Hand-over after the visit to the importer, Tuesday.

They sell household goods through discount shops and want a very cheap robot vacuum cleaner of the bump-and-go kind: no map, no app. Buyers have small flats with hard floors and a few thin mats. They want 100,000 a year at about 10 dollars each from our gate.

What they asked for:
- Goes under furniture with 95 mm clear and between chair legs 310 mm apart. No more than 1.2 kg.
- Finds its own way out when something blocks it.
- Sweeps to within 15 mm of the skirting board, and crosses mats 3 mm thick.
- Picks up crumbs and fine sand: 2 litres of air a second, and 500 Pa of suction with the inlet shut.
- Holds 50 g of dust and is emptied from above without tools.
- Trails their disposable dusting cloth, 120 by 80 mm.
- Runs 90 minutes on a charge. The carton will say 5 W.
- Charges within 5 hours from their 5 V USB lead, which ends in a 3.5 by 1.35 mm barrel plug.
- With the dust container out, a child's finger of 5.6 mm must not reach the fan.
- One touch starts it and the next stops it. Its lights must show from any side of the room. On the shelf it should look like the dearer robots, with the round tower on top.

Use is indoors and dry, with dust and hair everywhere. Expect it to hit walls all day.

On our side: we mould plastics and assemble by hand. Every slide in a tool has to earn its place. The line has screwdrivers and hand presses, and nobody there will adjust or align anything.

The price is what wins this order. They would rather lose a feature than a dollar.

---

**What the floor asks for**

I size the drive for the full 1.2 kg. The worst moment is a blocked robot with both brushes still sweeping. The air must lift sand, and fluff and hair must not stop the machine for good. At 10 dollars, each extra motor, switch or sensor has to prove itself.

**One motor that drives and steers**

The usual layout has two geared motors, one per wheel. It steers well, but it needs a second gearbox, reversing electronics and a contact switch. I use one motor instead, with two wheels on one stiff axle in a carrier that swivels freely about an upright output shaft. A crown gear on the shaft turns a pinion on the axle. No wire crosses the swivel.

The carrier stands 92 mm ahead of the centre, and two free idlers run 65 mm behind it. On a clear floor the tyres keep their heading and the body follows like a trailer. When the robot is blocked, the crown gear walks the carrier round to a free direction.

This works best if swivelling is easier than spinning the tyres. The tyres resist twisting at 16.9 mm from the swivel axis and slip at their 14 mm radius. A 1:1 crown would give the carrier a lever of only 14 mm, and the robot would push harder before the carrier swung. With 21 teeth driving 14 the lever is 14 × 1.5 = 21 mm, so the carrier turns sooner.

**Torque at wheels and brushes**

The 130-size motor gives 1.2 mN m at 8,000 rpm. One bevel and three spur stages of 3:1 make 81:1. After losses of about a third, 65 mN m reaches the output shaft at 99 rpm. The axle turns at 148 rpm, or 0.22 m/s on 28 mm tyres.

With the weight near the middle, the front wheels carry 65/157 of 11.8 N, or 4.9 N. Twisting them at a friction of 0.8 takes 4.9 × 0.8 × 16.9 = 66 mN m. Two brushes at 10 mN m each add about 30 at the output shaft. The total of 96 is above the rating but well under the stall torque of 220, so the motor is overloaded while the carrier swings.

At a stall the crown teeth carry 220/7.0 = 31 N. With a mean module of 0.67 and a form factor of 0.3, that is 31/(3.3 × 0.67 × 0.3) = 47 MPa in acetal that yields near 65. The output gear's teeth are weaker: 220/9.0 = 24.4 N makes 24.4/(3 × 0.5 × 0.3) = 54 MPa. Repeated stalls and heat are still to be worked out. The gearbox's two steel shafts run in greased plastic bores, at 0.035 m/s at most. The carrier's two runners slide under the gearbox plate and take the weight and the tilt.

**Brushes feed a narrow mouth**

A mouth 160 mm wide and 6 mm deep would pass 2 litres a second at only 2.1 m/s, too slow for sand. Mine is 70 by 6 mm, which gives 4.8 m/s, and it narrows to a throat of 42 by 6 mm at 7.9 m/s. Two side brushes, 108 mm across, bring the dirt in. Their circles leave a 44 mm strip unswept between them, and the mouth covers it.

Separate brush motors would cost too much. A shaft from the gear train carries a geared pulley that meshes with a twin, so the two turn opposite ways. Each drives one brush through a round belt at 2:1. If hair jams a brush, the belt slips.

**Fan under the dust box**

The fan pulls through the filter, so grit is caught before it. Its motor stands upright and sets the height: the tail is 8.4 mm above the floor, over a dimple in the base, and the scroll ends at 49.2. The dust box lies above that, with the deck at 70 and the tower at 82.5.

The 56 mm impeller runs at 10,000 rpm, a tip speed of 29 m/s. Half of 1.2 × 29² is about 500 Pa. The path should lose about 300 Pa at full flow, against about 360 from the impeller. That air power is 0.7 W, and the motor gives 1.9 W at its shaft.

The box is deep over the mouth and shallow over the fan. A riser with a film flap keeps dirt in when the fan stops. Two narrow beads sink 1.1 mm into 3 mm foam rings, which takes about 8 N. Four detents hold the box down, so the lid carries none of that force. Twelve curved spokes guard the intake, with gaps of about 4.5 mm.

**Shell, bumper and tower**

The body is 280 mm round, in ABS with 2 mm main walls. The bumper slides 3 mm on two bushes against two light springs. It only softens the knock and works no switch. The tower holds the touch key and lamps behind three long light slots.

**How the pieces are made**

At 100,000 a year every rigid plastic piece that we make is injection moulded. Slides and lifters are kept for light slots, pulley grooves, snap barbs and the tabs, tongues and hook inside the bumper. Gears are acetal, except the first bevel wheel in nylon. Wheel and brush hubs are polypropylene, and the tyres are TPE.

The three shafts are headed from steel wire. Each has a collar that stops a pressed gear, so the hand press needs no gauge. Seals, felt and flap are die-cut, and the scraper lip is extruded.

**Cell, boards and wires**

Three 2 Ah nickel cells hold 7.2 Wh, too little for 90 minutes at 5 W. One 18650 lithium cell of 3 Ah holds 11.1 Wh. Motors, cell, socket, belts, plugs, pins, screws, hook tape and bristles are bought.

The fan and cell use 10 A plugs, and the smaller loads use 2 A plugs. A controller cuts both motors when the drive draws 0.9 A for two seconds. Four hooks under the shell keep the tower's lead off the belts.

**Assembly and service**

The gearbox, fan, top and dust box are built apart. Idlers snap into the base from below; mouth, drive, brush shafts, belts, fan and board go in from above. The cell goes in from below, the tower's lead is plugged in, and six screws from below close the shell. The user lifts out the dust box by hand. A brush needs one screw and the cell two.

**Check against the brief**

- Size: met, 280 mm across the body, at most 302 mm over the bristles (limit 310), and 82.5 mm high (limit 95).
- Mass: met by estimate, about 1.0 kg; to be weighed.
- Freeing itself: to be tested. At 1.2 kg the swing should draw about 0.8 A, close to the 0.9 A cut-off. With a brush jammed it is about 1.0 A, so the cut-off must rise as far as the motor's heat allows.
- Skirting: met along a wall, with 10 mm left beside the body. Head-on, 9 mm is left in front of each brush, but the strip between them is missed. Bristles long enough to reach it would run into the driving wheels: does a later run along the wall satisfy the importer?
- Mats: in doubt. The lowest rigid edge is 3.5 mm up, but at a square 3 mm edge the idlers need a push of 6.9 × tan 38° = 5.4 N, and the driving tyres grip with 4.9 × 0.8 = 3.9 N. Larger idlers or more weight in front must be worked out; the climb is to be tested.
- Air flow and suction: to be tested. The reserve is only about 60 Pa, and a clogged felt will use it. The suction has none, and both fall as the cell runs down: a faster fan motor and a larger felt must be worked out.
- Dust: 135 × 40 × 31 mm less the riser is 0.15 litres. That holds 50 g of sand, but fluff fills it sooner, so the target is missed for fluff. Raising box, lid and tower by all the free 95 − 82.5 = 12.5 mm would add at most 135 × 114 × 12.5 mm = 0.19 litres, which is likely too little, and leave no clearance under the furniture. Before release the importer must say whether the 50 g may be counted in sand and crumbs. Emptying from above without tools is met.
- Cloth: met, on two hook patches.
- Run time: met on paper, 11.1/5.2 = 2.1 hours; the cell's true capacity is to be tested.
- 5 W: met, 1.4 A × 3.7 V = 5.2 W with both motors at full rating and the lamps lit. IEC 60335-1 lets so small an appliance draw 20% more than its marking, here 5 × 1.2 = 6 W.
- Charging: 3 Ah at 1 A takes 3 hours plus the tail; to be tested. The plug fits.
- Finger: met by the 4.5 mm gaps; to be confirmed with the probe.
- Touch key, lights and tower: met. The gaps between the light slots span only about 23°, so one shows from any side.
- Dust, hair and constant wall knocks: life to be tested.
- Price: not costed, which must be done before release. The single drive motor, plastic bearings, headed shafts and lack of wall sensors all serve it; the floor sensors that it still needs will not.

The lack of drop sensors is the main weakness. The robot cannot detect a drop, so stairs must be blocked off. Infrared floor sensors under the rim must stop the drive before a wheel reaches the edge, where the robot, having no reverse, waits to be lifted away; their places need trials at a stair head, and they add to the price. The model that follows has none of these sensors, and must not be released without them. The robot also runs with the lid and dust box out, and then only the spokes guard the fan. It needs a switch that the box closes, which isn't in the model yet.

design.py (build123d, millimetres) builds the pieces and their assembly, and ends with product, the parts list, where each made piece names the folder of its shop programs. Its other words: bodies: what moves as one, the first standing still; joins: how the copies of a body hold; joints: a tree, each at 0 in the pose drawn; after: joints that move first; holds_by: the pair that keeps a setting, or hand, or load; loose: taken away before the rest moves; stops: copies that meet at the end of a range; couples: gears, screws, belts and cables; rolls: how it runs on the floor; springs: their two ends; cables: drawn only; order: each copy with the way it comes from, and how far; show: about six seconds of the product at work; comes_out: pulls right out; along: threaded on before the wire is fixed; in_place: wound, tied or threaded where it sits; limbs: a latch, tab or flap that bends as part of its piece; yearly: how many are made in a year; spec: the ratings, loads, sizes and flows of such a product; turn: leaves its place by turning; drives: what moves each axis; tools: tool points with their payload. Part 1 of 3:

FILE: design.py
"""Robot vacuum cleaner: a bump-and-go sweeper with two belt-driven brushes and a suction fan.

The nose points to +y. Pieces that stand upright keep their heights above the floor.
"""

from functools import cache
from math import acos, asin, atan2, cos, degrees, dist, pi, radians, sin, sqrt, tan

from build123d import *


def lean(height, draft=1):
    """How far a face with that draft falls back over its height."""
    return abs(height) * tan(radians(draft))


def polar(radius, angle, centre=(0, 0)):
    return (centre[0] + radius * cos(radians(angle)), centre[1] + radius * sin(radians(angle)))


def pair(x, y):
    """A place on the right, and its twin on the left."""
    return [(x, y), (-x, y)]


# Moulding
WALL, THIN, RIB, BLEND = 2, 1.6, 1.2, 0.6
DRAFT, PIN_DRAFT = 1, 0.6
PLAY, END_PLAY, PRESS, MOTOR_PRESS, LEAD_IN = 0.2, 0.15, 0.08, 0.02, 0.3

# Self-tapping screws of 2.6, and their bosses
SCREW_D, HEAD_D, HEAD_H = 2.6, 4.9, 2.1
PILOT_D, CLEAR_D, BOSS_D, SINK_D, CORE_D = 2.1, 2.9, 5.5, 5.8, 2.8

BODY_R, NOSE_R, DECK_R = 140, 134, 124
SKIRT_Z, LEDGE_Z, DECK_Z = 6, 66, 70
CEILING_Z, PLATE_Z = LEDGE_Z - WALL, DECK_Z - WALL
RIM_CHAMFER, RIM_END_Y, CHAMFER_BLEND, EDGE_BLEND = 3, -3.5, 2, 0.8
CHEEK_R, CHEEK_END_Y, CHEEK_CHAMFER = 136, 14, 2.5
SEAM_Y, SEAM_R, SEAM_GAP, SEAM_CORNER, COVER_R = 62, 43.5, 0.6, 2.5, 123.4
NOTCH_TOP, NOTCH_FLOOR, NOTCH_Y, NOTCH_Z, NOTCH_BLEND = (28, 23), (20, 16), -123.6, 63, 1.5
SOCKET_ANGLE, SOCKET_W, SOCKET_TOP, SOCKET_R, SOCKET_DEPTH = -14.5, 12.4, 22, 138.8, 13

# Bumper
BUMPER_Z, BUMPER_END_Y, FLANGE_R, FLANGE_Z, BUMPER_CHAMFER = 69, 6, 128.5, 66.5, 2.7
BUMPER_TRAVEL = 3
TAB_X, TAB_W, TAB_Z, BUSH_Y = 104, 16, 57, 64
HOOK_W, HOOK_Y, HOOK_Z = 24, 126.5, 62.7
BUSH_D, BUSH_FLANGE_D, BUSH_FLANGE = 5.6, 10, 1.4
SPRING_X, TONGUE_W, SHOULDER_Y, SEAT_Y, SEAT_Z = 32, 3.6, 131, 116, 53.5
SPRING_D, SPRING_WIRE, SPRING_FREE = 5.5, 0.4, 19
GLIDE_R, GLIDE_ANGLES = 131, (10, 50, 82, 98, 130, 170)

# Turret
TURRET = (0, 76)
TURRET_R, TURRET_Z, TURRET_CHAMFER, RECESS_R = 34.5, 82.5, 1.5, 37
KEY_ANGLES, KEY_W = (20, 200), 10
SLOT_ANGLES, SLOT_ARC, SLOT_H, SLOT_Z = (83, 203, 323), 92, 3, 75
TURRET_SCREWS = [polar(26, a + 60) for a in SLOT_ANGLES]
TOUCH_D, TOUCH_Z, TOUCH_SCREWS, TOUCH_PLUG, LAMP_R = 44, 74, pair(15, 5), (0, -14), 18
ELECTRODE_D, ELECTRODE_WIRE, ELECTRODE_FREE = 10, 0.4, 8
PANEL_SCREWS, CUP_Z = [*pair(92, 68), (0, 118)], 60

# Two tabs hook the lid under the front panel, and a detent holds its rear
LID_EDGE_Y, LID_TILT, LID_WAY_OUT, LID_PULL = SEAM_Y - SEAM_GAP / 2, 8, 12, 40
LID_TAB_X, LID_TAB_W, LID_TAB_L, LID_TAB_Z, TAB_POCKET_Y, TAB_POCKET_Z = 72, 14, 3.6, 64.1, 50, 62
LID_DETENT_Y, LID_DETENT_W, LID_FLARE = -102, 10, 10
DETENT_T, DETENT_Z, DETENT_BARB, DETENT_BEND, CATCH_Z, SLEEVE_W = 1.3, 50.5, 0.8, 3.5, 54, 3.2
LID_PADS = [(0, -86), *pair(50, 25)]

# Hooks under the shell's ledge carry the turret's lead, each with the way that it opens
WIRE_HOOKS, WIRE_HOOK_SIZE, WIRE_HOOK_Z = [(16, 42, 90), (56, 42, 90), (94, 12, 0), (94, -40, 0)], (8, 4), 60

# Base
BASE_Z, BASE_RIM_Z, BASE_GAP = 8, 18, 0.4
FLOOR_Z = BASE_Z + WALL
PILLARS, PILLAR_Z = [*pair(50, 111), *pair(123, 12), *pair(68, -102)], 52
GUSSET_ANGLES = (16, 28, 76, 104, 152, 164, 188, 208, 224, 248, 292, 316, 332, 352)
PATCH, PATCH_SIZE, PATCH_T, PATCH_SINK = (46, -15), 28, 1.6, 0.4
CLOTH_W, CLOTH_T, CLOTH_LANDS_Y, CLOTH_END_Y = 120, 1, -48, -80
VENT_Y, VENT_SIZE, VENT_PITCH = -122, (5, 12), 11
DIMPLE_D, DIMPLE_Z = 12, 7.8
GUIDES, GUIDE_GAP, GUIDE_Z = [*pair(25, 46), *pair(52, -24)], 5.4, 17

# Wheels
WHEEL_D, TYRE_W, RIM_D, TYRE_STRETCH, BEAD, HUB_W, TREADS = 28, 10, 23, 0.6, 0.6, 10.8, 24
AXLE_D, AXLE_Z, HALF_TRACK, AXLE_L = 3, WHEEL_D / 2, 16.9, 42
IDLER, IDLER_PIN_L, HOOD_R, HOOD_W, SADDLE_X = (70, -65), 24, 15.5, 11.8, 10.5
CLIP_L, CLIP_T, CLIP_Z, CLIP_BITE, CLIP_W = 14, 1.4, 15, 0.9, 5

# Drive
SWIVEL, DRIVE_WELL_R = (0, 92), 29
MODULE, PINION_TEETH, WHEEL_TEETH, SHIFT, BACKLASH, PRESSURE_ANGLE = 0.5, 12, 36, 0.3, 0.16, 20  # shift and backlash in modules
CROWN_MODULE, CROWN_TEETH, AXLE_TEETH, CROWN_FACE, BEVEL_FACE = 0.8, 21, 14, 3.3, 2.8
PULLEY_TEETH, MOTOR_PINION_BACK, MOTOR_PINION_END, CROWN_BACK, AXLE_PINION_BACK = 30, 9.4, 12, 7.8, 9
STAGE = WHEEL_TEETH / PINION_TEETH
CENTRES = MODULE * (PINION_TEETH + WHEEL_TEETH) / 2
TAKE_OFF_ANGLE, TRAIN_ANGLE = 90 + degrees(asin(MODULE * PULLEY_TEETH / 2 / CENTRES)), 240
TAKE_OFF = polar(CENTRES, TAKE_OFF_ANGLE, SWIVEL)
SECOND = polar(CENTRES, TRAIN_ANGLE, TAKE_OFF)
FIRST = polar(CENTRES, TRAIN_ANGLE, SECOND)
TWIN = (-TAKE_OFF[0], TAKE_OFF[1])
GEARBOX_Z, SPLIT_Z, ROOF_Z, GEAR_ROOM_R, THRUST_Z = 30, 42.5, 50.2, 11, 28.5
GEAR_FLOOR_Z, GEAR_TOP_Z = GEARBOX_Z + WALL, ROOF_Z + THIN
PINION_W, GEAR_W, LEVEL = 4, 2.5, 3.5
TAKE_OFF_Z = 33
SECOND_Z, FIRST_Z, BEVEL_BACK = TAKE_OFF_Z + LEVEL, TAKE_OFF_Z + 2 * LEVEL, 5
PIN_D, PIN_L, PIN_Z = 2, 18, 31
PIN_TOLERANCE = 0.5  # on the length of a parallel pin to ISO 2338
TAKE_OFF_D, TAKE_OFF_L, OUTPUT_FOOT = 2.2, 28, 17.5
GEAR_BORE, OUTPUT_L = TAKE_OFF_D - PRESS / 2, GEAR_TOP_Z - OUTPUT_FOOT
# Each pressed hub stops on a collar or on the floor of its bore. The collars' lower faces, from their shafts' ends:
COLLAR_H, COLLAR_STEP, AXLE_PINION_TOE = 1, 0.7, 5.6
TAKE_OFF_COLLAR, OUTPUT_COLLAR = TAKE_OFF_Z + PINION_W + GEAR_W - GEARBOX_Z, TAKE_OFF_Z + LEVEL - OUTPUT_FOOT
AXLE_COLLAR = AXLE_L / 2 + AXLE_PINION_TOE - COLLAR_H
CASE_SCREWS, EAR_Z, EAR_D = [(12, 79), (-26, 104), (-48, 63.5), (-48, 97.7)], 43.3, 10.6
EAR_ROOTS = [SWIVEL, SECOND, *[(x, FIRST[1]) for x, _ in CASE_SCREWS[2:]]]
GEARBOX_LUGS, LUG_PILOT = [(33.4, 92), (-37, 108), (-32, 60)], 8
CARRIER_R, CARRIER_W, CARRIER_TOP, CAP_SCREWS, BELLY_R = 17, 22.4, 25, [(0, 13.3), (0, -13.3)], 7
RUNNER_R, RUNNER_W = 16.6, 16

# Motors, to the catalogue sizes of an FA-130 can for the drive and an RC-260 can for the fan, both with a short shaft
MOTOR_SHAFT_D, MOTOR_SHAFT_L, MOTOR_NOSE_D, MOTOR_NOSE_L, MOTOR_TAIL_D, MOTOR_TAIL_L = 2, 7, 6.15, 1.7, 10, 2.3
DRIVE_MOTOR_SIZE, MOTOR_L = (20.1, 15.1), 25
FAN_MOTOR_D, FAN_MOTOR_L, FAN_MOTOR_SCREWS = 23.8, 26.9, pair(7, 0)
MOTOR_X, TAG_PITCH, TAG_L = FIRST[0] - 14.5, 14, 4

# Brushes
BRUSH, BRUSH_R, TUFTS, TUFT_SPREAD, BRISTLES, BRUSH_POSE = (76, 77), 54, 6, 23, 9, 5
HUB_R, HUB_Z, HUB_TOP, TUFT_Z, TUFT_D, TUFT_DEPTH, TUFT_DROOP, TUFT_T = 14, 5, 13.5, 7.6, 2.2, 5, 20, 1.4
DOME_R, DOME_Z, TOWER_D, SPINDLE_D, HEXAGON, HEXAGON_Z = 17.5, 18, 10.8, 7.3, 5.5, 9.3
BELT_Z, BELT_D, SMALL_PULLEY_R, LARGE_PULLEY_R, PULLEY_W, PEG_D = 57, 1.5, 6, 12, 4.2, 5
PULLEY_Z, PULLEY_TOP = BELT_Z - PULLEY_W / 2, BELT_Z + PULLEY_W / 2

# Air path
# At 2 litres a second the air rises at 4.8 m/s in the mouth, 7.9 in the throat and 6.5 at the riser's top. It loses about 300 Pa:
# mouth and riser 70, flap 10, filter 130, outlet and guard 45, grille 45. The impeller gives about 360 at that flow, and 500 shut.
MOUTH_Y, MOUTH_SIZE, THROAT, MOUTH_Z, MOUTH_FRONT_Z, MOUTH_FLANGE_Z = 12, (70, 6), (42, 6), 3.5, 5.5, 16.5
MOUTH_SCREWS = [(x, -3) for x in (-30, 0, 30)]
LIP_Y, LIP_L, LIP_T, LIP_Z, LIP_SEAT_Z = 4.2, 80, 1.2, 0.3, 14.8
# Soft closed-cell EPDM sponge, 30 kPa. Only the dust box's two narrow beads sink into it, by 37%: 8 N in all
SEAL_T, SEAL_GAP, SEAL_W, SEAL_BEAD = 3, 3.2, 5, 1.3
WELL_W, WELL_FRONT, WELL_STEP, WELL_REAR, WELL_CORNER, WELL_Z, SLEEVE_Z = 140, 29.5, -15, -89, 10, 52.4, 24
# Latches and detents lie evenly about the box's middle, so that its cover fits either way round
LATCH_Y, LATCH_W, LATCH_T, LATCH_Z, LUG, LATCH_BITE = (WELL_FRONT + WELL_REAR) / 2, 10, 1.2, 57, 0.7, 0.5
BOX_DETENT_W, BOX_FLARE = 12, 3
BOX_DETENTS = [(side * (WELL_W / 2 + 5.6), LATCH_Y + y, -90 * side) for side in (1, -1) for y in (30, -30)]
SCOOPS, SCOOP_D, SCOOP_Z = pair(WELL_W / 2, LATCH_Y), 26, 54
BOX_GAP, BOX_Z, SHELF_Z = 0.6, MOUTH_FLANGE_Z + THIN + SEAL_GAP, WELL_Z + THIN
FILTER, FILTER_SIZE, FILTER_T, FILTER_Z, FILTER_SQUEEZE = (0, -54), (116, 54), 1, 57.6, 0.2
FRAME_Z, FRAME_RAIL, FENCE_Z, FENCE_GAP = FILTER_Z + FILTER_T - FILTER_SQUEEZE, 4, 60, 0.3
OUTLET_W, LEG_W, LEG_T, LEG_BARB, LEG_Z, LEG_SLOT = 27, 5, 1.1, 0.55, 50.6, (3, 6)
LEG_X = OUTLET_W / 2 - END_PLAY
FLAP_SIZE, FLAP_T, FLAP_Y, FLAP_ROOT_Y, FLAP_LIFT = (48, 39), 0.05, -1.5, -13, 15
FAN, FAN_Z, FAN_SPLIT_Z, INTAKE_D = (0, -58), 37.6, 43.5, 32
FAN_TOP, FAN_POST_Z, FAN_PILOT = WELL_Z - SEAL_GAP, FAN_SPLIT_Z - THIN, 10
IMPELLER_D, BLADES, IMPELLER_Z, BLADE_TOP, GUARD_SPOKES = 56, 9, 40, 47, 12
IMPELLER_TOP = FAN_Z + MOTOR_SHAFT_L + RIB
SCROLL_R, SCROLL_STEP, DUCT_W, DUCT_L = 32, 3, 52, 76
FAN_SCREWS = [(-33, 24), (37, 26), (-26, -42), (41, -42)]
GRILLE_W, GRILLE_Z, GRILLE_SLOTS, GRILLE_PITCH = 64, 54, 11, 4.7

# Electrics
CELL, CELL_D, CELL_L, POCKET, HATCH, HATCH_SCREW_Y, HATCH_CUP_Z = (-97, -5), 18.6, 69, (20, 70.6), (28, 99), 43, 12
BAY, BAY_SIZE, BAY_Z, CELL_PLUG_Y, CELL_LEAD_Y = (-78.5, 4), (13.5, 56), 20.5, 0, 27
POCKET_Z, HATCH_PILOT = BASE_Z + THIN + CELL_D + 0.4, 7.2
BOARD, BOARD_SIZE, BOARD_T, BOARD_Z = (95, 10), (38, 72), 1.6, 18
BOARD_SCREWS, BOARD_RESTS = [(14.5, -31.5), (-14.5, 31.5)], [(-16, -23), (15, 32.5)]
PLUG_PITCH, HEADER_H, PLUG_H, PLUG_T, WIRE_D = 2, 6, 8, 4.5, 1.2  # JST PH, with wires of 24 AWG
POWER_PITCH, WAFER_H, POST_H, POWER_PLUG_H, POST_D, INLINE_L, POWER_WIRE_D = 3.96, 3.2, 10.9, 16.5, 1.14, 10, 1.6  # JST VH, 22 AWG
WAFER_T, WAFER_Y = 6.8, -1.4
# x, y, angle, poles and pitch
HEADERS = {"drive": (-14, 8, 90, 2, PLUG_PITCH), "socket": (6, -31.5, 0, 2, PLUG_PITCH), "turret": (15, 6, 90, 4, PLUG_PITCH),
           "fan": (-13, -12, 90, 2, POWER_PITCH), "cell": (-10, -30, 180, 3, POWER_PITCH)}
TOUCH_HEADER = (*TOUCH_PLUG, 0, 4, PLUG_PITCH)

ADD, CUT, KEEP = Mode.ADD, Mode.SUBTRACT, Mode.INTERSECT


# Features that many pieces share

def at(spot, z=0, turn=0):
    return Location((*spot, z), (0, 0, turn))


def moved(spots, origin):
    return [(x + origin[0], y + origin[1]) for x, y in spots]


def raised(outline, z0, z1, draft=DRAFT, mode=ADD, blend=0):
    """Extrudes a plan outline from z0 up or down to z1, narrowing by the draft; blend rounds the edges at z1."""
    with BuildPart() as feature:
        extrude(outline, amount=abs(z1 - z0), dir=(0, 0, 1), taper=draft)
        if blend:
            fillet(feature.edges().group_by(Axis.Z)[-1], blend)
    solid = feature.part if z1 > z0 else feature.part.mirror(Plane.XY)
    add(solid.moved(Location((0, 0, z0))), mode=mode)


def post(spots, root, tip, d, draft=PIN_DRAFT, mode=ADD):
    """Round bosses, or with CUT holes, that measure d at the tip and widen toward the root."""
    height, wide = abs(tip - root), d / 2 + lean(tip - root, draft)
    with Locations(*[(x, y, (root + tip) / 2) for x, y in spots]):
        if draft:
            Cone(*((wide, d / 2) if tip > root else (d / 2, wide)), height, mode=mode)
        else:
            Cylinder(d / 2, height, mode=mode)


def hole(spots, z0, z1, d):
    post(spots, z0, z1, d, 0, CUT)


def pilot(spots, mouth, floor):
    """Pilot holes for self-tapping screws, with a lead-in."""
    post(spots, mouth, floor, PILOT_D - 2 * lean(floor - mouth, PIN_DRAFT), mode=CUT)
    post(spots, mouth, mouth + (0.4 if floor > mouth else -0.4), PILOT_D - 0.2, 45, CUT)


def bore(mouth, floor, d):
    """A bore on the axis for a shaft, with a lead-in at its mouth."""
    hole([(0, 0)], mouth, floor, d)
    post([(0, 0)], mouth, mouth + (1 if floor > mouth else -1) * 2 * LEAD_IN, d - 2 * LEAD_IN, 45, CUT)


def pad(size, corner=0, spots=((0, 0),), angle=0):
    """Rectangles in plan."""
    with BuildSketch() as plan:
        with Locations(*spots):
            if corner:
                RectangleRounded(*size, corner, rotation=angle)
            else:
                Rectangle(*size, rotation=angle)
    return plan.sketch


def grown(size, by):
    return (size[0] + 2 * by, size[1] + 2 * by)


def turned(profile, spots=((0, 0),), mode=ADD, blends=(), blend=BLEND):
    """Revolves a profile of (radius, z) points about upright axes, and rounds the points named in blends."""
    with BuildPart() as feature:
        with BuildSketch(Plane.XZ) as section:
            with BuildLine():
                Polyline(*profile, close=True)
            make_face()
            for point in blends:
                fillet(section.vertices().sort_by_distance(point)[0], blend)
        revolve(axis=Axis.Z)
    with Locations(*spots):
        add(feature.part, mode=mode)


def across(profile, x0, x1, mode=ADD):
    """Extrudes a profile of (y, z) points from x0 to x1."""
    with BuildSketch(Plane.YZ.offset(x0)) as side:
        with BuildLine():
            Polyline(*profile, close=True)
        make_face()
    extrude(side.sketch, amount=x1 - x0, dir=(1, 0, 0), mode=mode)


def cross_hole(y, z, x0, x1, d, mode=CUT):
    with Locations(((x0 + x1) / 2, y, z)):
        Cylinder(d / 2, abs(x1 - x0), rotation=(0, 90, 0), mode=mode)


def links(lines, width):
    """Straight ribs in plan, each from one point to another."""
    with BuildSketch() as plan:
        for a, b in lines:
            with Locations(((a[0] + b[0]) / 2, (a[1] + b[1]) / 2)):
                Rectangle(dist(a, b), width, rotation=degrees(atan2(b[1] - a[1], b[0] - a[0])))
    return plan.sketch


def hull(points, radius):
    """A convex polygon, grown by a radius."""
    with BuildSketch() as plan:
        Polygon(*points, align=None)
        offset(amount=radius)
    return plan.sketch


# Gear teeth

def half_tooth(teeth, module, shift, radius):
    """Half the angle that an involute tooth takes at a radius, in degrees."""
    pressure = radians(PRESSURE_ANGLE)
    roll = acos(min(module * teeth / 2 * cos(pressure) / radius, 1))
    thickness = pi / 2 + 2 * shift * tan(pressure) - BACKLASH / 2
    return degrees(thickness / teeth + tan(pressure) - pressure - tan(roll) + roll)


def flank(teeth, module, shift, addendum=1):
    """Root, start of the involute, middle and tip of a flank, as (radius, angle)."""
    pitch = module * teeth / 2
    root, tip = pitch + module * (shift - 1.25), pitch + module * (shift + addendum)
    start = max(pitch * cos(radians(PRESSURE_ANGLE)), root + module / 4)
    return [(r, half_tooth(teeth, module, shift, r)) for r in (root, start, (start + tip) / 2, tip)]


@cache
def spur(teeth, shift=0):
    """The outline of a spur gear, with a tooth on +x."""
    side, step = flank(teeth, MODULE, shift), 360 / teeth
    rise, fall = [polar(r, -a) for r, a in side], [polar(r, a) for r, a in reversed(side)]
    with BuildLine() as tooth:
        Line(*rise[:2])
        ThreePointArc(*rise[1:])
        Line(rise[3], fall[0])
        ThreePointArc(*fall[:3])
        Polyline(*fall[2:], polar(side[0][0], step - side[0][1]))
    with BuildSketch() as outline:
        make_face([edge.rotate(Axis.Z, k * step) for k in range(teeth) for edge in tooth.edges()])
    return outline.sketch


@cache
def bevel(teeth, mate, module, shift, back, face):
    """A straight bevel gear with its apex at the origin, its back at z = back and a tooth on +x."""
    cone = atan2(teeth, mate)
    length, virtual = module * teeth / 2 / sin(cone), teeth / cos(cone)
    along, up = Vector(sin(cone), 0, cos(cone)), Vector(cos(cone), 0, -sin(cone))
    toe = 1 - face / length
    tip, root = (along * length + up * module * (shift + h) for h in (1, -1.6))
    gap_side = [polar(r, 180 / virtual - a, (-module * virtual / 2, 0)) for r, a in flank(virtual, module, shift, 1.15)]
    with BuildPart() as gap:
        for size in (toe - 0.1, 1.3):
            one = [(u * size, v * size) for u, v in gap_side]
            other = [(u, -v) for u, v in one]
            with BuildSketch(Plane(along * length * size, x_dir=up, z_dir=along)):
                with BuildLine():
                    Polyline(one[1], one[0], other[0], other[1])
                    ThreePointArc(*other[1:])
                    Polyline(other[3], (one[3][0] + module, 0), one[3])
                    ThreePointArc(*one[1:])
                make_face()
        loft(ruled=True)
    with BuildPart() as gear:
        turned([(0, root.Z * toe), (root.X * toe, root.Z * toe), (tip.X * toe, tip.Z * toe), (tip.X, tip.Z), (tip.X, back), (0, back)])
        with PolarLocations(0, teeth, 180 / teeth):
            add(gap.part, mode=CUT)
    return gear.part


def in_mesh(angle, teeth, direction, mate):
    """How far the mate that lies in a direction is turned, when a gear is turned by angle."""
    return (direction + 180 + 180 / mate - (angle - direction) * teeth / mate) % 360


# Upper shell

def wall_r(z, skirt_r=BODY_R):
    """The radius of a side wall at a height."""
    return skirt_r - (z - SKIRT_Z) * tan(radians(DRAFT))


def leaning(y, z, facing):
    """An upright plane with draft through (y, z), which faces +y (1) or -y (-1)."""
    return Plane((0, y, z), z_dir=(0, facing * cos(radians(DRAFT)), sin(radians(DRAFT))))


def round_ends(part, plane, radius, shows=lambda point: True):
    """Rounds the edges that a split has left on a plane, where they show."""
    ends = [e for e in part.edges() if all(abs(plane.to_local_coords(e @ t).Z) < 1e-4 for t in (0, 0.5, 1))]
    fillet([e for e in ends if e.center().Z > SKIRT_Z + 1 and shows(e.center())], radius)


@cache
def drum(inset=0):
    """The body under bumper, panel and lid: a rear half with its raised rim, a smaller nose, and a chamfered cheek between them."""
    foot, top, ledge = SKIRT_Z - inset, DECK_Z - inset, LEDGE_Z - inset
    bevel_size, cheek_size = RIM_CHAMFER - inset * 0.6, CHEEK_CHAMFER - inset * 0.6
    shoulder, cheek_r = wall_r(top - bevel_size) - inset, wall_r(ledge - cheek_size, CHEEK_R) - inset
    rim = [(shoulder, top - bevel_size), (shoulder - bevel_size, top), (DECK_R + inset + lean(top - ledge), top)]
    cheek, nose = [(cheek_r, ledge - cheek_size), (cheek_r - cheek_size, ledge)], [(wall_r(ledge, NOSE_R) - inset, ledge)]
    rim_end = leaning(RIM_END_Y - inset, DECK_Z, 1)
    with BuildPart() as rear:
        turned([(DECK_R + inset - lean(ledge - foot), foot), (wall_r(foot) - inset, foot), *rim], blends=rim[:2], blend=BLEND if inset else CHAMFER_BLEND)
        if not inset:
            fillet(rear.edges().filter_by(GeomType.CIRCLE).group_by(Axis.Z)[-1].sort_by(SortBy.RADIUS)[0], EDGE_BLEND + PLAY)
        split(bisect_by=rim_end, keep=Keep.BOTTOM)
        if not inset:
            round_ends(rear, rim_end, EDGE_BLEND)
    with BuildPart() as body:
        turned([(0, foot), (wall_r(foot, CHEEK_R) - inset, foot), *cheek, (0, ledge)])
        split(bisect_by=leaning(CHEEK_END_Y - inset, LEDGE_Z, 1), keep=Keep.BOTTOM)
        with BuildPart(mode=Mode.PRIVATE) as front:
            turned([(0, foot), (wall_r(foot, NOSE_R) - inset, foot), *nose, (0, ledge)], blends=nose if inset else ())
            split(bisect_by=leaning(CHEEK_END_Y - inset, LEDGE_Z, 1))
        add([front.part, rear.part])
    return body.part


def well_plan(rear, grow):
    return pad((WELL_W + 2 * grow, WELL_FRONT - rear + 2 * grow), WELL_CORNER + grow, [(0, (WELL_FRONT + rear) / 2)])


@cache
def stepped_well(grow, shelf_z, foot_z):
    """The dust box's shape: deep over the suction mouth, shallow over the fan."""
    with BuildPart() as well:
        raised(well_plan(WELL_REAR, grow), LEDGE_Z, shelf_z)
        raised(well_plan(WELL_STEP, grow), LEDGE_Z, foot_z)
    return well.part


@cache
def finger_notch(grow=0):
    with BuildPart() as notch:
        with BuildSketch(Plane.XY.offset(DECK_Z)):
            add(pad(grown(NOTCH_TOP, grow), 4 + grow, [(0, NOTCH_Y)]))
        with BuildSketch(Plane.XY.offset(NOTCH_Z - grow)):
            add(pad(grown(NOTCH_FLOOR, grow / 2), 3 + grow / 2, [(0, NOTCH_Y)]))
        loft(ruled=True)
        fillet(notch.edges().group_by(Axis.Z)[0], NOTCH_BLEND)
    return notch.part


def bumper_windows():
    """Where the bumper's tabs, tongues and hook pass the nose wall, in plan; the flange hides them."""
    edge, spans = FLANGE_R + 1.2, [(TAB_X, TAB_W / 2 + 1), (SPRING_X, SPRING_D / 2 + 1.5), (0, HOOK_W / 2 + 1)]
    with BuildSketch() as plan:
        for x, half in spans:
            Polygon(*[(u, sqrt(edge**2 - u**2)) for u in (x - half, x + half)],
                    *[(u, sqrt(BODY_R**2 - u**2)) for u in (x + half, x - half)], align=None)
        mirror(about=Plane.YZ)
    return plan.sketch


def skirt_notches(mode=CUT):
    """The notches for the exhaust grille and the charging socket."""
    raised(pad((GRILLE_W + 2 * lean(GRILLE_Z - SKIRT_Z), 16), 0, [(0, 2 - BODY_R)]), SKIRT_Z, GRILLE_Z, mode=mode)
    raised(pad((10, SOCKET_W + 1), 0, [polar(BODY_R, SOCKET_ANGLE)], SOCKET_ANGLE), SKIRT_Z, SOCKET_TOP + END_PLAY, mode=mode)


def key_slots():
    """The two slots that clock the turret, in plan."""
    with BuildSketch() as plan:
        with Locations(TURRET):
            Circle(RECESS_R)
            Circle(TURRET_R - WALL - PLAY, mode=CUT)
            Rectangle(3 * RECESS_R, KEY_W, rotation=KEY_ANGLES[0], mode=KEEP)
    return plan.sketch


def plug_window():
    return pad((13, 8), 1, moved([TOUCH_PLUG], TURRET))


def detent_sleeves(grow, mode):
    """Funnels that lead the detents of lid and dust box to the edges under which they catch"""
    top = CEILING_Z if mode == ADD else LEDGE_Z
    for places, width, flare in (([(0, LID_DETENT_Y, 180)], LID_DETENT_W, LID_FLARE), (BOX_DETENTS, BOX_DETENT_W, BOX_FLARE)):
        wide = grow + lean(top - CATCH_Z, flare)
        with BuildPart(mode=Mode.PRIVATE) as sleeve:
            raised(pad(grown((width + THIN, SLEEVE_W), wide), wide + 0.5, [(0, END_PLAY - SLEEVE_W / 2)]), top, CATCH_Z, flare)
        with Locations(*[at((x, y), 0, turn) for x, y, turn in places]):
            add(sleeve.part, mode=mode)


def tab_pockets(grow, top, floor, mode):
    """Pockets that narrow toward the front; they centre the lid's tabs and stop their tips"""
    half, tip = LID_TAB_W / 2 + PLAY - 1, LID_EDGE_Y + LID_TAB_L + END_PLAY - 1
    side = [(half + 3, TAB_POCKET_Y + 1), (half, LID_EDGE_Y - 2), (half, tip)]
    for x in (LID_TAB_X, -LID_TAB_X):
        raised(hull(moved(side + [(-u, v) for u, v in reversed(side)], (x, 0)), 1 + grow), top, floor, mode=mode)


def hook_windows(floor):
    """Cuts a window over each wire hook, through which the mould forms its foot."""
    for x, y, turn in WIRE_HOOKS:
        raised(pad((WIRE_HOOK_SIZE[0] + 2, WIRE_HOOK_SIZE[1] + 2), 0, [polar(1, turn, (x, y))], turn), LEDGE_Z, floor, mode=CUT)


def wire_hook():
    """It hangs from the ledge and opens toward +y, where a lip keeps the wires in"""
    half, seat = WIRE_HOOK_SIZE[0] / 2, WIRE_HOOK_Z + RIB
    with BuildPart() as hook:
        across([(-half - THIN, CEILING_Z), (0.1 - half - THIN, WIRE_HOOK_Z), (half, WIRE_HOOK_Z), (half, seat + RIB), (half - 1, seat + RIB),
                (half - RIB, seat), (0.1 - half, seat), (0.05 - half, CEILING_Z)], -WIRE_HOOK_SIZE[1] / 2, WIRE_HOOK_SIZE[1] / 2)
    return hook.part


def make_upper_shell():
    with BuildPart() as shell:
        add(drum())
        add(drum(WALL), mode=CUT)
        # Finger notch
        with BuildPart(mode=Mode.PRIVATE) as backing:
            add(finger_notch(WALL))
            add(drum(WALL / 2), mode=KEEP)
        add(backing.part)
        add(finger_notch(), mode=CUT)
        # Well for the dust box, with two finger scoops and a hole over the fan
        add(stepped_well(WALL, WELL_Z - WALL, SLEEVE_Z))
        post(SCOOPS, CEILING_Z, SCOOP_Z - WALL, SCOOP_D - 3, 20)
        add(stepped_well(0, WELL_Z, SLEEVE_Z - 1), mode=CUT)
        post(SCOOPS, LEDGE_Z, SCOOP_Z, SCOOP_D - 6, 20, CUT)
        hole([FAN], WELL_Z - WALL, WELL_Z, INTAKE_D + 2 * SEAL_W + 4)
        # Bosses for the base
        post(PILLARS, CEILING_Z, PILLAR_Z, BOSS_D)
        pilot(PILLARS, PILLAR_Z, CEILING_Z + 0.5)
        # Bosses for the bumper's bushes, and seats for its springs
        post(pair(TAB_X, BUSH_Y), CEILING_Z, TAB_Z + WALL / 2 + PLAY, BUSH_D + 2)
        pilot(pair(TAB_X, BUSH_Y), TAB_Z + WALL / 2 + PLAY, CEILING_Z + 0.9)
        raised(pad((11, THIN), 0, pair(SPRING_X, SEAT_Y - THIN / 2 + 0.05)), CEILING_Z, SEAT_Z, PIN_DRAFT)
        raised(pad((TONGUE_W + 0.5, 4), 0, pair(SPRING_X, SEAT_Y - 1)), SEAT_Z, TAB_Z + WALL / 2 + PLAY, PIN_DRAFT, CUT)
        raised(bumper_windows(), LEDGE_Z, SEAT_Z - 0.5, 2, CUT)
        post([polar(GLIDE_R, a) for a in GLIDE_ANGLES], LEDGE_Z, FLANGE_Z - END_PLAY / 2, 2.4, 30)
        # Cups and holes for the front panel and the turret
        post(PANEL_SCREWS, CEILING_Z, CUP_Z, BOSS_D + 2 * WALL, DRAFT)
        post(PANEL_SCREWS, LEDGE_Z, CUP_Z + THIN, BOSS_D + 2 * PLAY, 5, CUT)
        hole(PANEL_SCREWS + moved(TURRET_SCREWS, TURRET), CUP_Z, LEDGE_Z, CLEAR_D)
        raised(key_slots(), CEILING_Z, LEDGE_Z, 0, CUT)
        raised(plug_window(), CEILING_Z, LEDGE_Z, 0, CUT)
        detent_sleeves(THIN, ADD)
        detent_sleeves(0, CUT)
        tab_pockets(THIN, CEILING_Z, TAB_POCKET_Z - THIN, ADD)
        tab_pockets(0, LEDGE_Z, TAB_POCKET_Z, CUT)
        hook_windows(CEILING_Z)
        with Locations(*[at((x, y), 0, turn - 90) for x, y, turn in WIRE_HOOKS]):
            add(wire_hook())
        # A stop over each brush shaft backs it while its brush is screwed on
        post(pair(*BRUSH), CEILING_Z, PULLEY_TOP + 0.5, SPINDLE_D)
        post(pair(*BRUSH), PULLEY_TOP + 0.5, CEILING_Z, SPINDLE_D - 2 * RIB, mode=CUT)
        skirt_notches()
    return shell.part


# Bumper

def make_bumper():
    shoulder_z = BUMPER_Z - BUMPER_CHAMFER
    shoulder, inner = wall_r(shoulder_z), wall_r(FLANGE_Z - 1) - WALL
    edge, end = [(shoulder, shoulder_z), (shoulder - BUMPER_CHAMFER, BUMPER_Z)], leaning(BUMPER_END_Y + 0.5, BUMPER_Z, -1)
    with BuildPart() as bumper:
        turned([(BODY_R - WALL, SKIRT_Z), (BODY_R, SKIRT_Z), *edge, (FLANGE_R + lean(BUMPER_Z - FLANGE_Z), BUMPER_Z), (FLANGE_R, FLANGE_Z),
                (inner - 1, FLANGE_Z), (inner, FLANGE_Z - 1)], blends=edge, blend=CHAMFER_BLEND)
        fillet(bumper.edges().filter_by(GeomType.CIRCLE).group_by(Axis.Z)[-1].sort_by(SortBy.RADIUS)[0], EDGE_BLEND + PLAY)
        split(bisect_by=end, keep=Keep.BOTTOM)
        round_ends(bumper, end, BLEND, lambda p: p.Z > FLANGE_Z + 0.1 or abs(p.X) > wall_r(p.Z) - WALL / 2)
        # Two slotted tabs guide it, and two tongues carry its springs
        with BuildSketch(Plane.XY.offset(TAB_Z)):
            add(pad((TAB_W, 60), 3, pair(TAB_X, BUSH_Y + 24)))
            add(pad((BUSH_D + 3 * PLAY, BUSH_D + BUMPER_TRAVEL), 2, pair(TAB_X, BUSH_Y + BUMPER_TRAVEL / 2)), mode=CUT)
            add(pad((TONGUE_W, 40), 1.2, pair(SPRING_X, SEAT_Y + 16)))
            add(pad((SPRING_D + 1, 10), 0, pair(SPRING_X, SHOULDER_Y + 5)))
            Circle(wall_r(TAB_Z) - WALL / 2, mode=KEEP)
        extrude(amount=WALL / 2, both=True)
        # A hook under the shell's ledge carries the robot when it is lifted by the nose
        with BuildSketch(Plane.XY.offset(HOOK_Z)):
            add(pad((HOOK_W, 20), 2, [(0, HOOK_Y + 10)]))
            Circle(wall_r(HOOK_Z) - WALL / 2, mode=KEEP)
        extrude(amount=WALL / 2, both=True)
    return bumper.part


def make_bumper_bush():
    """A flanged sleeve that passes through a tab's slot"""
    top, neck = TAB_Z + WALL / 2 + PLAY, TAB_Z - WALL / 2 - PLAY
    with BuildPart() as bush:
        turned([(CLEAR_D / 2, neck - BUSH_FLANGE), (BUSH_FLANGE_D / 2, neck - BUSH_FLANGE), (BUSH_FLANGE_D / 2, neck), (BUSH_D / 2, neck),
                (BUSH_D / 2, top - 0.3), (BUSH_D / 2 - 0.3, top), (CLEAR_D / 2, top)])
    return bush.part


def coil(outer, wire, length):
    with BuildPart() as spring:
        with BuildSketch():
            Circle(outer / 2)
            Circle(outer / 2 - wire, mode=CUT)
        extrude(amount=length)
    return spring.part


def make_bumper_spring():
    return coil(SPRING_D, SPRING_WIRE, SHOULDER_Y - SEAT_Y)


# Front panel, lid and turret

@cache
def deck_plan(side):
    """The deck ahead of the seam (1) or behind it (-1)."""
    with BuildSketch() as plan:
        Circle(COVER_R)
        with Locations((0, SEAM_Y + side * (SEAM_GAP / 2 - BODY_R))):
            Rectangle(2 * BODY_R, 2 * BODY_R, mode=CUT)
        with Locations(TURRET):
            Circle(SEAM_R - side * SEAM_GAP / 2, mode=ADD if side > 0 else CUT)
        for outer, radius in ((False, SEAM_CORNER + side * SEAM_GAP / 2), (True, 1)):
            fillet([v for v in plan.vertices() if abs(v.Y - SEAM_Y) < SEAM_GAP and (abs(v.X) > 2 * SEAM_R) == outer], radius)
    return plan.sketch


def deck_room(side, wall=THIN):
    """What a deck cover is hollowed by from below, in plan."""
    with BuildSketch() as plan:
        Circle(COVER_R - wall)
        with Locations((0, SEAM_Y + side * (SEAM_GAP / 2 + wall - BODY_R))):
            Rectangle(2 * BODY_R, 2 * BODY_R, mode=CUT)
        with Locations(TURRET):
            Circle(SEAM_R - side * (SEAM_GAP / 2 + wall), mode=ADD if side > 0 else CUT)
    return plan.sketch


def make_front_panel():
    with BuildPart() as panel:
        raised(deck_plan(1), LEDGE_Z, DECK_Z)
        fillet(panel.faces().sort_by(Axis.Z)[-1].edges(), 0.4)
        raised(deck_room(1), LEDGE_Z, PLATE_Z, 0, CUT, BLEND)
        # The turret's recess and its key slots
        post([TURRET], PLATE_Z, LEDGE_Z, 2 * (RECESS_R + WALL), 0)
        hole([TURRET], PLATE_Z, DECK_Z, 2 * RECESS_R)
        raised(key_slots(), LEDGE_Z, PLATE_Z, 0, CUT)
        # Posts for the touch board, holes for the turret's screws and plug, and three bosses
        post(moved(TOUCH_SCREWS, TURRET), PLATE_Z, TOUCH_Z, BOSS_D)
        pilot(moved(TOUCH_SCREWS, TURRET), TOUCH_Z, LEDGE_Z + 1)
        hole(moved(TURRET_SCREWS, TURRET), LEDGE_Z, PLATE_Z, CLEAR_D)
        raised(plug_window(), LEDGE_Z, PLATE_Z, 0, CUT)
        post(PANEL_SCREWS, PLATE_Z, CUP_Z + THIN, BOSS_D)
        pilot(PANEL_SCREWS, CUP_Z + THIN, PLATE_Z + 0.6)
    return panel.part


def detent(width, top):
    """A springy leg with a barb toward +y, ramped both ways"""
    ramp = CATCH_Z + 0.1
    with BuildPart() as leg:
        across([(-END_PLAY, top), (0, ramp), (DETENT_BARB, ramp - DETENT_BARB), (DETENT_BARB, ramp - DETENT_BARB - 0.4), (-0.4, DETENT_Z),
                (0.1 - DETENT_T, DETENT_Z), (-DETENT_T - 0.25, top)], -width, width)
        raised(pad((width, 6)), top, DETENT_Z, mode=KEEP)
    return leg.part


def lid_tab():
    """A short, stiff tab that reaches under the front panel, with a lead-in at its tip"""
    heel, tip, top = LID_EDGE_Y - THIN, LID_EDGE_Y + LID_TAB_L, LEDGE_Z - END_PLAY
    with BuildPart() as tab:
        across([(heel, LEDGE_Z), (heel + 0.1, LID_TAB_Z), (tip, LID_TAB_Z), (tip, LID_TAB_Z + 1), (tip - 1.2, top), (LID_EDGE_Y, top), (LID_EDGE_Y, LEDGE_Z)],
               -LID_TAB_W / 2, LID_TAB_W / 2)
        chamfer(tab.edges().filter_by(Axis.Z).group_by(Axis.Y)[-1], 1)
    return tab.part


def make_lid():
    with BuildPart() as lid:
        raised(deck_plan(-1), LEDGE_Z, DECK_Z)
        fillet(lid.faces().sort_by(Axis.Z)[-1].edges(), 0.4)
        raised(deck_room(-1), LEDGE_Z, PLATE_Z, 0, CUT, BLEND)
        # Ribs round the dust box, and three pads that rest on its cover
        with BuildSketch() as ribs:
            with GridLocations(2 * (WELL_W / 2 + 20), 0, 2, 1):
                Rectangle(RIB, 2 * BODY_R)
            with Locations((0, 18), (0, -16), (0, -46), (0, WELL_REAR - 5)):
                Rectangle(2 * BODY_R, RIB)
            add(deck_room(-1, THIN / 2), mode=KEEP)
            add(well_plan(WELL_REAR, 1), mode=CUT)
        raised(ribs.sketch, PLATE_Z, LEDGE_Z, 0)
        raised(pad((8, RIB), 0, LID_PADS), PLATE_Z, LEDGE_Z + THIN, 0)
        with Locations(*pair(LID_TAB_X, 0)):
            add(lid_tab())
        with Locations(at((0, LID_DETENT_Y), 0, 180)):
            add(detent(LID_DETENT_W, PLATE_Z))
        raised(pad((LID_DETENT_W, RIB), 0, [(0, LID_DETENT_Y + PLAY - RIB / 2)]), PLATE_Z, LEDGE_Z, 0)
    return lid.part


def turret_room(mode):
    roof = TURRET_Z - WALL
    corner = (TURRET_R - WALL - lean(roof - PLATE_Z), roof)
    turned([(0, PLATE_Z), (TURRET_R - WALL, PLATE_Z), corner, (0, roof)], mode=mode, blends=[corner])


def light_slot(angle, mode):
    """A slot with round ends that runs round the turret's wall."""
    with BuildPart() as slot:
        with BuildSketch(Plane.XZ.rotated((0, 0, angle - SLOT_ARC / 2))):
            with Locations((TURRET_R, SLOT_Z)):
                Rectangle(4 * WALL, SLOT_H)
        revolve(axis=Axis.Z, revolution_arc=SLOT_ARC)
        for end in (angle - SLOT_ARC / 2, angle + SLOT_ARC / 2):
            with Locations(Plane((*polar(TURRET_R, end), SLOT_Z), z_dir=polar(1, end))):
                Cylinder(SLOT_H / 2, 4 * WALL - 1)
    add(slot.part, mode=mode)


def make_turret():
    shoulder = TURRET_R - lean(TURRET_Z - TURRET_CHAMFER - PLATE_Z)
    edge = [(shoulder, TURRET_Z - TURRET_CHAMFER), (shoulder - TURRET_CHAMFER, TURRET_Z)]
    with BuildPart() as turret:
        turned([(0, PLATE_Z), (TURRET_R, PLATE_Z), *edge, (0, TURRET_Z)], blends=edge, blend=EDGE_BLEND)
        turret_room(CUT)
        for angle in SLOT_ANGLES:
            light_slot(angle, CUT)
        # A seat for the touch spring, two keys and three bosses
        post([(0, 0)], TURRET_Z - WALL, TURRET_Z - WALL - THIN, ELECTRODE_D + 2 * RIB + PLAY)
        post([(0, 0)], TURRET_Z - WALL - THIN, TURRET_Z - WALL, ELECTRODE_D + PLAY, 5, CUT)
        with BuildSketch(Plane.XY.offset(PLATE_Z)):
            Circle(TURRET_R)
            Circle(TURRET_R - WALL, mode=CUT)
            Rectangle(3 * TURRET_R, KEY_W - 2 * PLAY, rotation=KEY_ANGLES[0], mode=KEEP)
        extrude(amount=-2.5)
        post(TURRET_SCREWS, TURRET_Z - WALL, PLATE_Z, BOSS_D)
        pilot(TURRET_SCREWS, PLATE_Z, TURRET_Z - WALL)
    return turret.part


def make_diffuser():
    """A clear ring behind the light slots."""
    outer, top = TURRET_R - WALL - PLAY, TURRET_Z - WALL - END_PLAY
    fall = lean(top - PLATE_Z)
    with BuildPart() as ring:
        turned([(outer - THIN, PLATE_Z), (outer, PLATE_Z), (outer - fall, top), (outer - THIN - fall, top)], blends=[(outer - fall, top)])
    return ring.part


def make_touch_spring():
    return coil(ELECTRODE_D, ELECTRODE_WIRE, TURRET_Z - WALL - TOUCH_Z - BOARD_T)


# Base

def base_plan(inset):
    edge = WALL + BASE_GAP + inset
    with BuildSketch() as plan:
        Circle(NOSE_R - edge)
        for radius, end in ((BODY_R, RIM_END_Y + lean(DECK_Z - SKIRT_Z)), (CHEEK_R, CHEEK_END_Y)):
            with BuildSketch(mode=Mode.PRIVATE) as step:
                Circle(radius - edge)
                with Locations((0, end - edge + BODY_R)):
                    Rectangle(2 * BODY_R, 2 * BODY_R, mode=CUT)
            add(step.sketch)
    return plan.sketch


@cache
def wheel_hood(grow):
    """The room for an idler, about the middle of its axle."""
    with BuildPart() as hood:
        cross_hole(0, AXLE_Z, -HOOD_W, HOOD_W, 2 * (HOOD_R + grow), ADD)
        split(bisect_by=Plane.XY.offset(AXLE_Z + 1))
        reach = sqrt((HOOD_R + grow) ** 2 - 1)
        across([(-reach - 0.4, BASE_Z), (reach + 0.4, BASE_Z), (reach, AXLE_Z + 1), (-reach, AXLE_Z + 1)], -HOOD_W, HOOD_W)
        raised(pad((HOOD_W + 2 * grow, 3 * HOOD_R)), BASE_Z, AXLE_Z + 2 * HOOD_R, PIN_DRAFT, KEEP)
    return hood.part


def hatch_plan(grow):
    with BuildSketch() as plan:
        add(pad(grown(HATCH, grow), 4 + grow, [CELL]))
        add(pad(grown(BAY_SIZE, 4 + grow), 4 + grow, [BAY]))
    return plan.sketch


def hatch_screws():
    return moved([(0, HATCH_SCREW_Y), (0, -HATCH_SCREW_Y)], CELL)


def saddle_slots(mode):
    raised(pad((2 * SADDLE_X + 0.6, AXLE_D + PLAY + 2 * lean(AXLE_Z - BASE_Z) + 0.1), 0, pair(*IDLER)), BASE_Z, AXLE_Z, mode=mode)


def pin_clip():
    """A finger that springs aside along x; it centres an idler's pin, ISO 2338, and its nose holds that up in the saddle."""
    face, under_pin = IDLER_PIN_L / 2, AXLE_Z - AXLE_D / 2
    nose = face - CLIP_BITE
    with BuildPart() as clip:
        raised(pad((CLIP_T, CLIP_L + CLIP_W / 2 + 1), 0, [(face + CLIP_T / 2, (CLIP_W / 2 - CLIP_L - 1) / 2)]), BASE_Z, CLIP_Z, PIN_DRAFT)
        raised(pad((2 * CLIP_T, WALL), 0, [(face + CLIP_T / 2, -CLIP_L - WALL / 2)]), FLOOR_Z, CLIP_Z)
        with BuildSketch(Plane.XZ):
            Polygon((face + 0.3, FLOOR_Z - 0.5), (face + 0.3, under_pin), (nose, under_pin), (nose, under_pin - 0.5), align=None)
        extrude(amount=CLIP_W / 2 - 0.2, both=True)
    return clip.part

def make_base():
    brushes, idlers, fan_posts = pair(*BRUSH), pair(*IDLER), moved(FAN_SCREWS, FAN)
    seat_d = AXLE_D + PLAY
    with BuildPart() as base:
        # Tray, rim and gussets
        raised(base_plan(0), BASE_Z, BASE_RIM_Z)
        raised(base_plan(WALL - 0.2), BASE_RIM_Z, FLOOR_Z, DRAFT, CUT, BLEND)
        rims = [((NOSE_R if angle < 180 else BODY_R) - WALL - BASE_GAP - 1, angle) for angle in GUSSET_ANGLES]
        raised(links([(polar(rim - 6, angle), polar(rim, angle)) for rim, angle in rims], RIB), FLOOR_Z, BASE_RIM_Z - 3, DRAFT)
        # Drive well and the gearbox's posts
        post([SWIVEL], FLOOR_Z, GEARBOX_Z, 2 * (DRIVE_WELL_R + WALL), DRAFT)
        post(GEARBOX_LUGS, FLOOR_Z, GEARBOX_Z, BOSS_D)
        post([SWIVEL], BASE_Z, GEARBOX_Z, 2 * DRIVE_WELL_R, DRAFT, CUT)
        pilot(GEARBOX_LUGS, GEARBOX_Z, GEARBOX_Z - LUG_PILOT)
        post(GEARBOX_LUGS, BASE_Z, GEARBOX_Z - LUG_PILOT - THIN, CORE_D, DRAFT, CUT)
        # Brush recesses and towers
        post(brushes, FLOOR_Z, DOME_Z + WALL, 2 * (DOME_R + WALL), DRAFT)
        post(brushes, DOME_Z + WALL, PULLEY_Z - END_PLAY, TOWER_D)
        post(brushes, BASE_Z, DOME_Z, 2 * DOME_R, DRAFT, CUT)
        post(brushes, PULLEY_Z, DOME_Z, SPINDLE_D + PLAY - 2 * lean(PULLEY_Z - DOME_Z, PIN_DRAFT), mode=CUT)
        # Pillars for the upper shell, whose bosses sink into their tops
        post(PILLARS, FLOOR_Z, PILLAR_Z + 1.2, SINK_D + 2 * THIN)
        post(PILLARS, BASE_Z, PILLAR_Z - WALL, SINK_D, mode=CUT)
        post(PILLARS, PILLAR_Z + 1.2, PILLAR_Z, BOSS_D + PLAY, 15, CUT)
        hole(PILLARS, PILLAR_Z - WALL, PILLAR_Z, CLEAR_D)
        # Idler hoods: each pin snaps in from below, under two saddles and between two clips
        with Locations(*idlers):
            add(wheel_hood(THIN))
        raised(pad((2 * SADDLE_X, seat_d + 2 * WALL), 0, idlers), FLOOR_Z, AXLE_Z + seat_d / 2 + WALL)
        with Locations(*idlers):
            add(wheel_hood(0), mode=CUT)
        saddle_slots(CUT)
        for x, y in idlers:
            cross_hole(y, AXLE_Z, x - SADDLE_X, x + SADDLE_X, seat_d)
            raised(pad((4.5, CLIP_L + 4), 0, moved(pair(SADDLE_X + 2.25, 2 - CLIP_L / 2), (x, y))), BASE_Z, FLOOR_Z, 0, CUT)
            with Locations((x, y)):
                add([pin_clip(), pin_clip().mirror(Plane.YZ)])
        # Suction slot, the lip's slit, and the mouth's bosses and rest
        raised(pad(grown(MOUTH_SIZE, THIN + 0.3), 4, [(0, MOUTH_Y)]), BASE_Z, FLOOR_Z, 0, CUT)
        raised(pad((LIP_L + 4, 4.4), 0.5, [(0, LIP_Y)]), FLOOR_Z, LIP_SEAT_Z)
        raised(pad((LIP_L + 0.6, LIP_T + 0.3), 0, [(0, LIP_Y)]), BASE_Z, LIP_SEAT_Z, PIN_DRAFT, CUT)
        raised(pad((MOUTH_SIZE[0], THIN), 0, [(0, MOUTH_Y + 8)]), FLOOR_Z, MOUTH_FLANGE_Z)
        post(MOUTH_SCREWS, FLOOR_Z, MOUTH_FLANGE_Z, BOSS_D)
        pilot(MOUTH_SCREWS, MOUTH_FLANGE_Z, FLOOR_Z - 0.6)
        # A dimple under the fan motor's tail, and the fan's posts, cored from below
        post([FAN], BASE_Z, DIMPLE_Z - THIN, DIMPLE_D + 2 * THIN, 15)
        post([FAN], FLOOR_Z, DIMPLE_Z, DIMPLE_D, 15, CUT)
        post(fan_posts, FLOOR_Z, FAN_POST_Z, BOSS_D, 1.5)
        pilot(fan_posts, FAN_POST_Z, FAN_POST_Z - FAN_PILOT)
        post(fan_posts, BASE_Z, FAN_POST_Z - FAN_PILOT - THIN, CORE_D, DRAFT, CUT)
        # Pocket for an 18650 cell and a bay for its plug, with a rebate for their cover
        raised(pad(grown(BAY_SIZE, WALL), 3, [BAY]), FLOOR_Z, BAY_Z + WALL)
        raised(hatch_plan(WALL), FLOOR_Z, BASE_Z + THIN + WALL, 0)
        raised(pad(grown(POCKET, WALL), 4, [CELL]), FLOOR_Z, POCKET_Z + WALL)
        post(hatch_screws(), FLOOR_Z, HATCH_CUP_Z + WALL, 14, DRAFT)
        post(hatch_screws(), HATCH_CUP_Z, HATCH_CUP_Z + HATCH_PILOT + 1.4, BOSS_D)
        raised(hatch_plan(0), BASE_Z, BASE_Z + THIN, 0, CUT)
        raised(pad(POCKET, 2, [CELL]), BASE_Z, POCKET_Z, mode=CUT)
        post(hatch_screws(), BASE_Z, HATCH_CUP_Z, SINK_D + 2 * THIN + 0.6, DRAFT, CUT)
        pilot(hatch_screws(), HATCH_CUP_Z, HATCH_CUP_Z + HATCH_PILOT)
        raised(pad(BAY_SIZE, 1, [BAY]), BASE_Z, BAY_Z, mode=CUT)
        raised(pad((6, 9), 0, [(BAY[0] - BAY_SIZE[0] / 2 - 1.25, CELL_LEAD_Y - 1)]), BASE_Z, BAY_Z, mode=CUT)
        raised(pad((BAY_SIZE[0] - 0.5, 11), 1, [(BAY[0], BAY[1] - BAY_SIZE[1] / 2 + 6)]), BAY_Z, BAY_Z + WALL, 0, CUT)
        # Main board's posts, wire guides, and the gap that holds the socket
        post(moved(BOARD_SCREWS, BOARD), FLOOR_Z, BOARD_Z, BOSS_D)
        pilot(moved(BOARD_SCREWS, BOARD), BOARD_Z, FLOOR_Z)
        post(moved(BOARD_RESTS, BOARD), FLOOR_Z, BOARD_Z, 2.5)
        raised(pad((5, RIB), 0, [(x, y + side * (GUIDE_GAP + RIB) / 2) for x, y in GUIDES for side in (1, -1)]), FLOOR_Z, GUIDE_Z, PIN_DRAFT)
        raised(pad((10, SOCKET_W - 1.8), 0, [polar(SOCKET_R - 2, SOCKET_ANGLE)], SOCKET_ANGLE), BASE_RIM_Z, FLOOR_Z, mode=CUT)
        # Seats for the cloth patches, and cooling vents
        raised(pad((PATCH_SIZE + 1, PATCH_SIZE + 1), 1, pair(*PATCH)), BASE_Z, BASE_Z + PATCH_SINK, 0, CUT)
        raised(pad(VENT_SIZE, 1, [(k * VENT_PITCH, VENT_Y) for k in (-1.5, -0.5, 0.5, 1.5)]), BASE_Z, FLOOR_Z, 0, CUT)
    return base.part


def make_battery_cover():
    with BuildPart() as cover:
        raised(hatch_plan(-0.3), BASE_Z, BASE_Z + THIN, 0)
        post(hatch_screws(), BASE_Z + THIN, HATCH_CUP_Z, SINK_D + 2 * THIN, DRAFT)
        post(hatch_screws(), BASE_Z, HATCH_CUP_Z - THIN, SINK_D, DRAFT, CUT)
        hole(hatch_screws(), BASE_Z, HATCH_CUP_Z, CLEAR_D)
    return cover.part


# Gearbox. Its shafts run greased in the housing, at 300 rpm and 0.035 m/s at most

def gear_room(grow):
    return hull([FIRST, SWIVEL, TWIN, TAKE_OFF], GEAR_ROOM_R + grow)


def motor_room(front, rear, grow):
    """The motor's part of the gearbox, between two distances ahead of the motor's face."""
    return pad((front - rear + 2 * grow, DRIVE_MOTOR_SIZE[0] + 0.6 + 2 * grow), 0.5 + grow, [(MOTOR_X + (front + rear) / 2, FIRST[1])])


def motor_notches(mode):
    """Seats for the motor's two bosses, and the gap for its tags."""
    cross_hole(FIRST[1], SPLIT_Z, MOTOR_X - 1, MOTOR_X + 3, MOTOR_NOSE_D + END_PLAY, mode)
    cross_hole(FIRST[1], SPLIT_Z, MOTOR_X - MOTOR_L - 3, MOTOR_X - MOTOR_L + 1, MOTOR_TAIL_D + END_PLAY, mode)
    with Locations((MOTOR_X - MOTOR_L - 1, FIRST[1], SPLIT_Z)):
        Box(4, TAG_PITCH + 4, 3, mode=mode)


def gear_case(z):
    """Hollows one half of the gearbox from the split to z."""
    raised(gear_room(0), SPLIT_Z, z, DRAFT, CUT, BLEND)
    raised(motor_room(10, THIN + END_PLAY, 0), SPLIT_Z, z, mode=CUT)
    raised(motor_room(END_PLAY, -MOTOR_L - END_PLAY, 0), SPLIT_Z, z, PIN_DRAFT, CUT)
    motor_notches(CUT)


def make_gearbox():
    foot = THIN + lean(SPLIT_Z - GEAR_FLOOR_Z)
    motor_z = SPLIT_Z - DRIVE_MOTOR_SIZE[1] / 2
    with BuildPart() as box:
        # Plate that closes the drive well, with a pilot ring and the output shaft's boss; the carrier's runners slide under it
        with BuildSketch(Plane.XY.offset(GEARBOX_Z)):
            add(hull([SWIVEL, GEARBOX_LUGS[1], (MOTOR_X - MOTOR_L, FIRST[1] + 9), (MOTOR_X - MOTOR_L, FIRST[1] - 17), GEARBOX_LUGS[2]], 5))
            with Locations(SWIVEL):
                Circle(DRIVE_WELL_R + WALL)
            with Locations(GEARBOX_LUGS[0]):
                Circle(5)
        extrude(amount=WALL)
        turned([(DRIVE_WELL_R - 1.6, GEARBOX_Z), (DRIVE_WELL_R - 1.6, THRUST_Z), (DRIVE_WELL_R - 0.5, THRUST_Z), (DRIVE_WELL_R - END_PLAY, GEARBOX_Z)], [SWIVEL])
        post([SWIVEL], GEARBOX_Z, THRUST_Z, 7, 0)
        hole(GEARBOX_LUGS, GEARBOX_Z, GEAR_FLOOR_Z, CLEAR_D)
        # Walls, motor bed and screw bosses
        raised(gear_room(foot), GEAR_FLOOR_Z, SPLIT_Z)
        raised(motor_room(8, -MOTOR_L, foot), GEAR_FLOOR_Z, SPLIT_Z)
        gear_case(GEAR_FLOOR_Z)
        raised(pad((RIB, 12), 0, [(MOTOR_X - x, FIRST[1]) for x in (5, 20)]), GEAR_FLOOR_Z, motor_z, 0)
        post(CASE_SCREWS, GEAR_FLOOR_Z, EAR_Z, BOSS_D)
        pilot(CASE_SCREWS, EAR_Z, GEAR_FLOOR_Z)
        # Seats of the gears' pins and shafts. Both shafts end flush with the case, so that an anvil backs them in the press
        post([FIRST], GEAR_FLOOR_Z, FIRST_Z - END_PLAY, 4.6)
        post([SECOND], GEAR_FLOOR_Z, SECOND_Z - END_PLAY, 4.4)
        post([TAKE_OFF], GEAR_FLOOR_Z, TAKE_OFF_Z - END_PLAY, 4.6)
        post([FIRST, SECOND], FIRST_Z, PIN_Z, PIN_D, mode=CUT)
        hole([TAKE_OFF], GEARBOX_Z, TAKE_OFF_Z, TAKE_OFF_D + PLAY)
        hole([SWIVEL], THRUST_Z, GEAR_FLOOR_Z, AXLE_D + PLAY)
    return box.part


def make_gearbox_cover():
    wheel_top, ear_top = PINION_W + GEAR_W + END_PLAY, EAR_Z + THIN
    with BuildPart() as cover:
        raised(gear_room(THIN), SPLIT_Z, GEAR_TOP_Z)
        raised(motor_room(8, -MOTOR_L, THIN), SPLIT_Z, GEAR_TOP_Z)
        # Ears that sit over the screw bosses, and run into the wall at their full width
        post(CASE_SCREWS, SPLIT_Z, ear_top, EAR_D, 0)
        raised(links(zip(CASE_SCREWS, EAR_ROOTS), EAR_D), SPLIT_Z, ear_top, 0)
        gear_case(ROOF_Z)
        post(CASE_SCREWS, SPLIT_Z, EAR_Z, BOSS_D + PLAY, 15, CUT)
        hole(CASE_SCREWS, SPLIT_Z, ear_top, CLEAR_D)
        # Seats of the pins and shafts, and the twin pulley's peg
        post([FIRST], ROOF_Z, SPLIT_Z + BEVEL_BACK + END_PLAY, 4.6)
        post([SECOND], ROOF_Z, SECOND_Z + wheel_top, 4.4)
        post([TAKE_OFF], ROOF_Z, TAKE_OFF_Z + wheel_top + COLLAR_H, 4.6)
        post([SWIVEL], ROOF_Z, TAKE_OFF_Z + wheel_top + 1, 6)
        post([TAKE_OFF, TWIN], GEAR_TOP_Z, GEAR_TOP_Z + 0.3, 8, 0)
        post([TWIN], GEAR_TOP_Z, PULLEY_TOP + PLAY, PEG_D)
        post([FIRST, SECOND], SPLIT_Z, PIN_Z + PIN_L + PIN_TOLERANCE + PLAY, PIN_D, mode=CUT)
        post([TAKE_OFF], TAKE_OFF_Z, GEAR_TOP_Z + 0.3, TAKE_OFF_D + PLAY, mode=CUT)
        post([SWIVEL], TAKE_OFF_Z, GEAR_TOP_Z, AXLE_D + PLAY, mode=CUT)
        pilot([TWIN], PULLEY_TOP + PLAY, ROOF_Z + 1)
    return cover.part


def make_motor_pinion():
    with BuildPart() as pinion:
        add(bevel(PINION_TEETH, WHEEL_TEETH, MODULE, SHIFT, MOTOR_PINION_BACK, BEVEL_FACE))
        post([(0, 0)], MOTOR_PINION_BACK, MOTOR_PINION_END, 5, 0)
        bore(MOTOR_PINION_END, FIRST[0] - MOTOR_X - MOTOR_SHAFT_L, MOTOR_SHAFT_D - MOTOR_PRESS)
    return pinion.part


def make_bevel_wheel():
    """The first reduction: a bevel wheel over a spur pinion, about the motor's height."""
    with BuildPart() as gear:
        add(bevel(WHEEL_TEETH, PINION_TEETH, MODULE, -SHIFT, BEVEL_BACK, BEVEL_FACE))
        raised(spur(PINION_TEETH, SHIFT), FIRST_Z - SPLIT_Z, BEVEL_BACK - 1, 0)
        bore(FIRST_Z - SPLIT_Z, BEVEL_BACK, GEAR_BORE)
    return gear.part
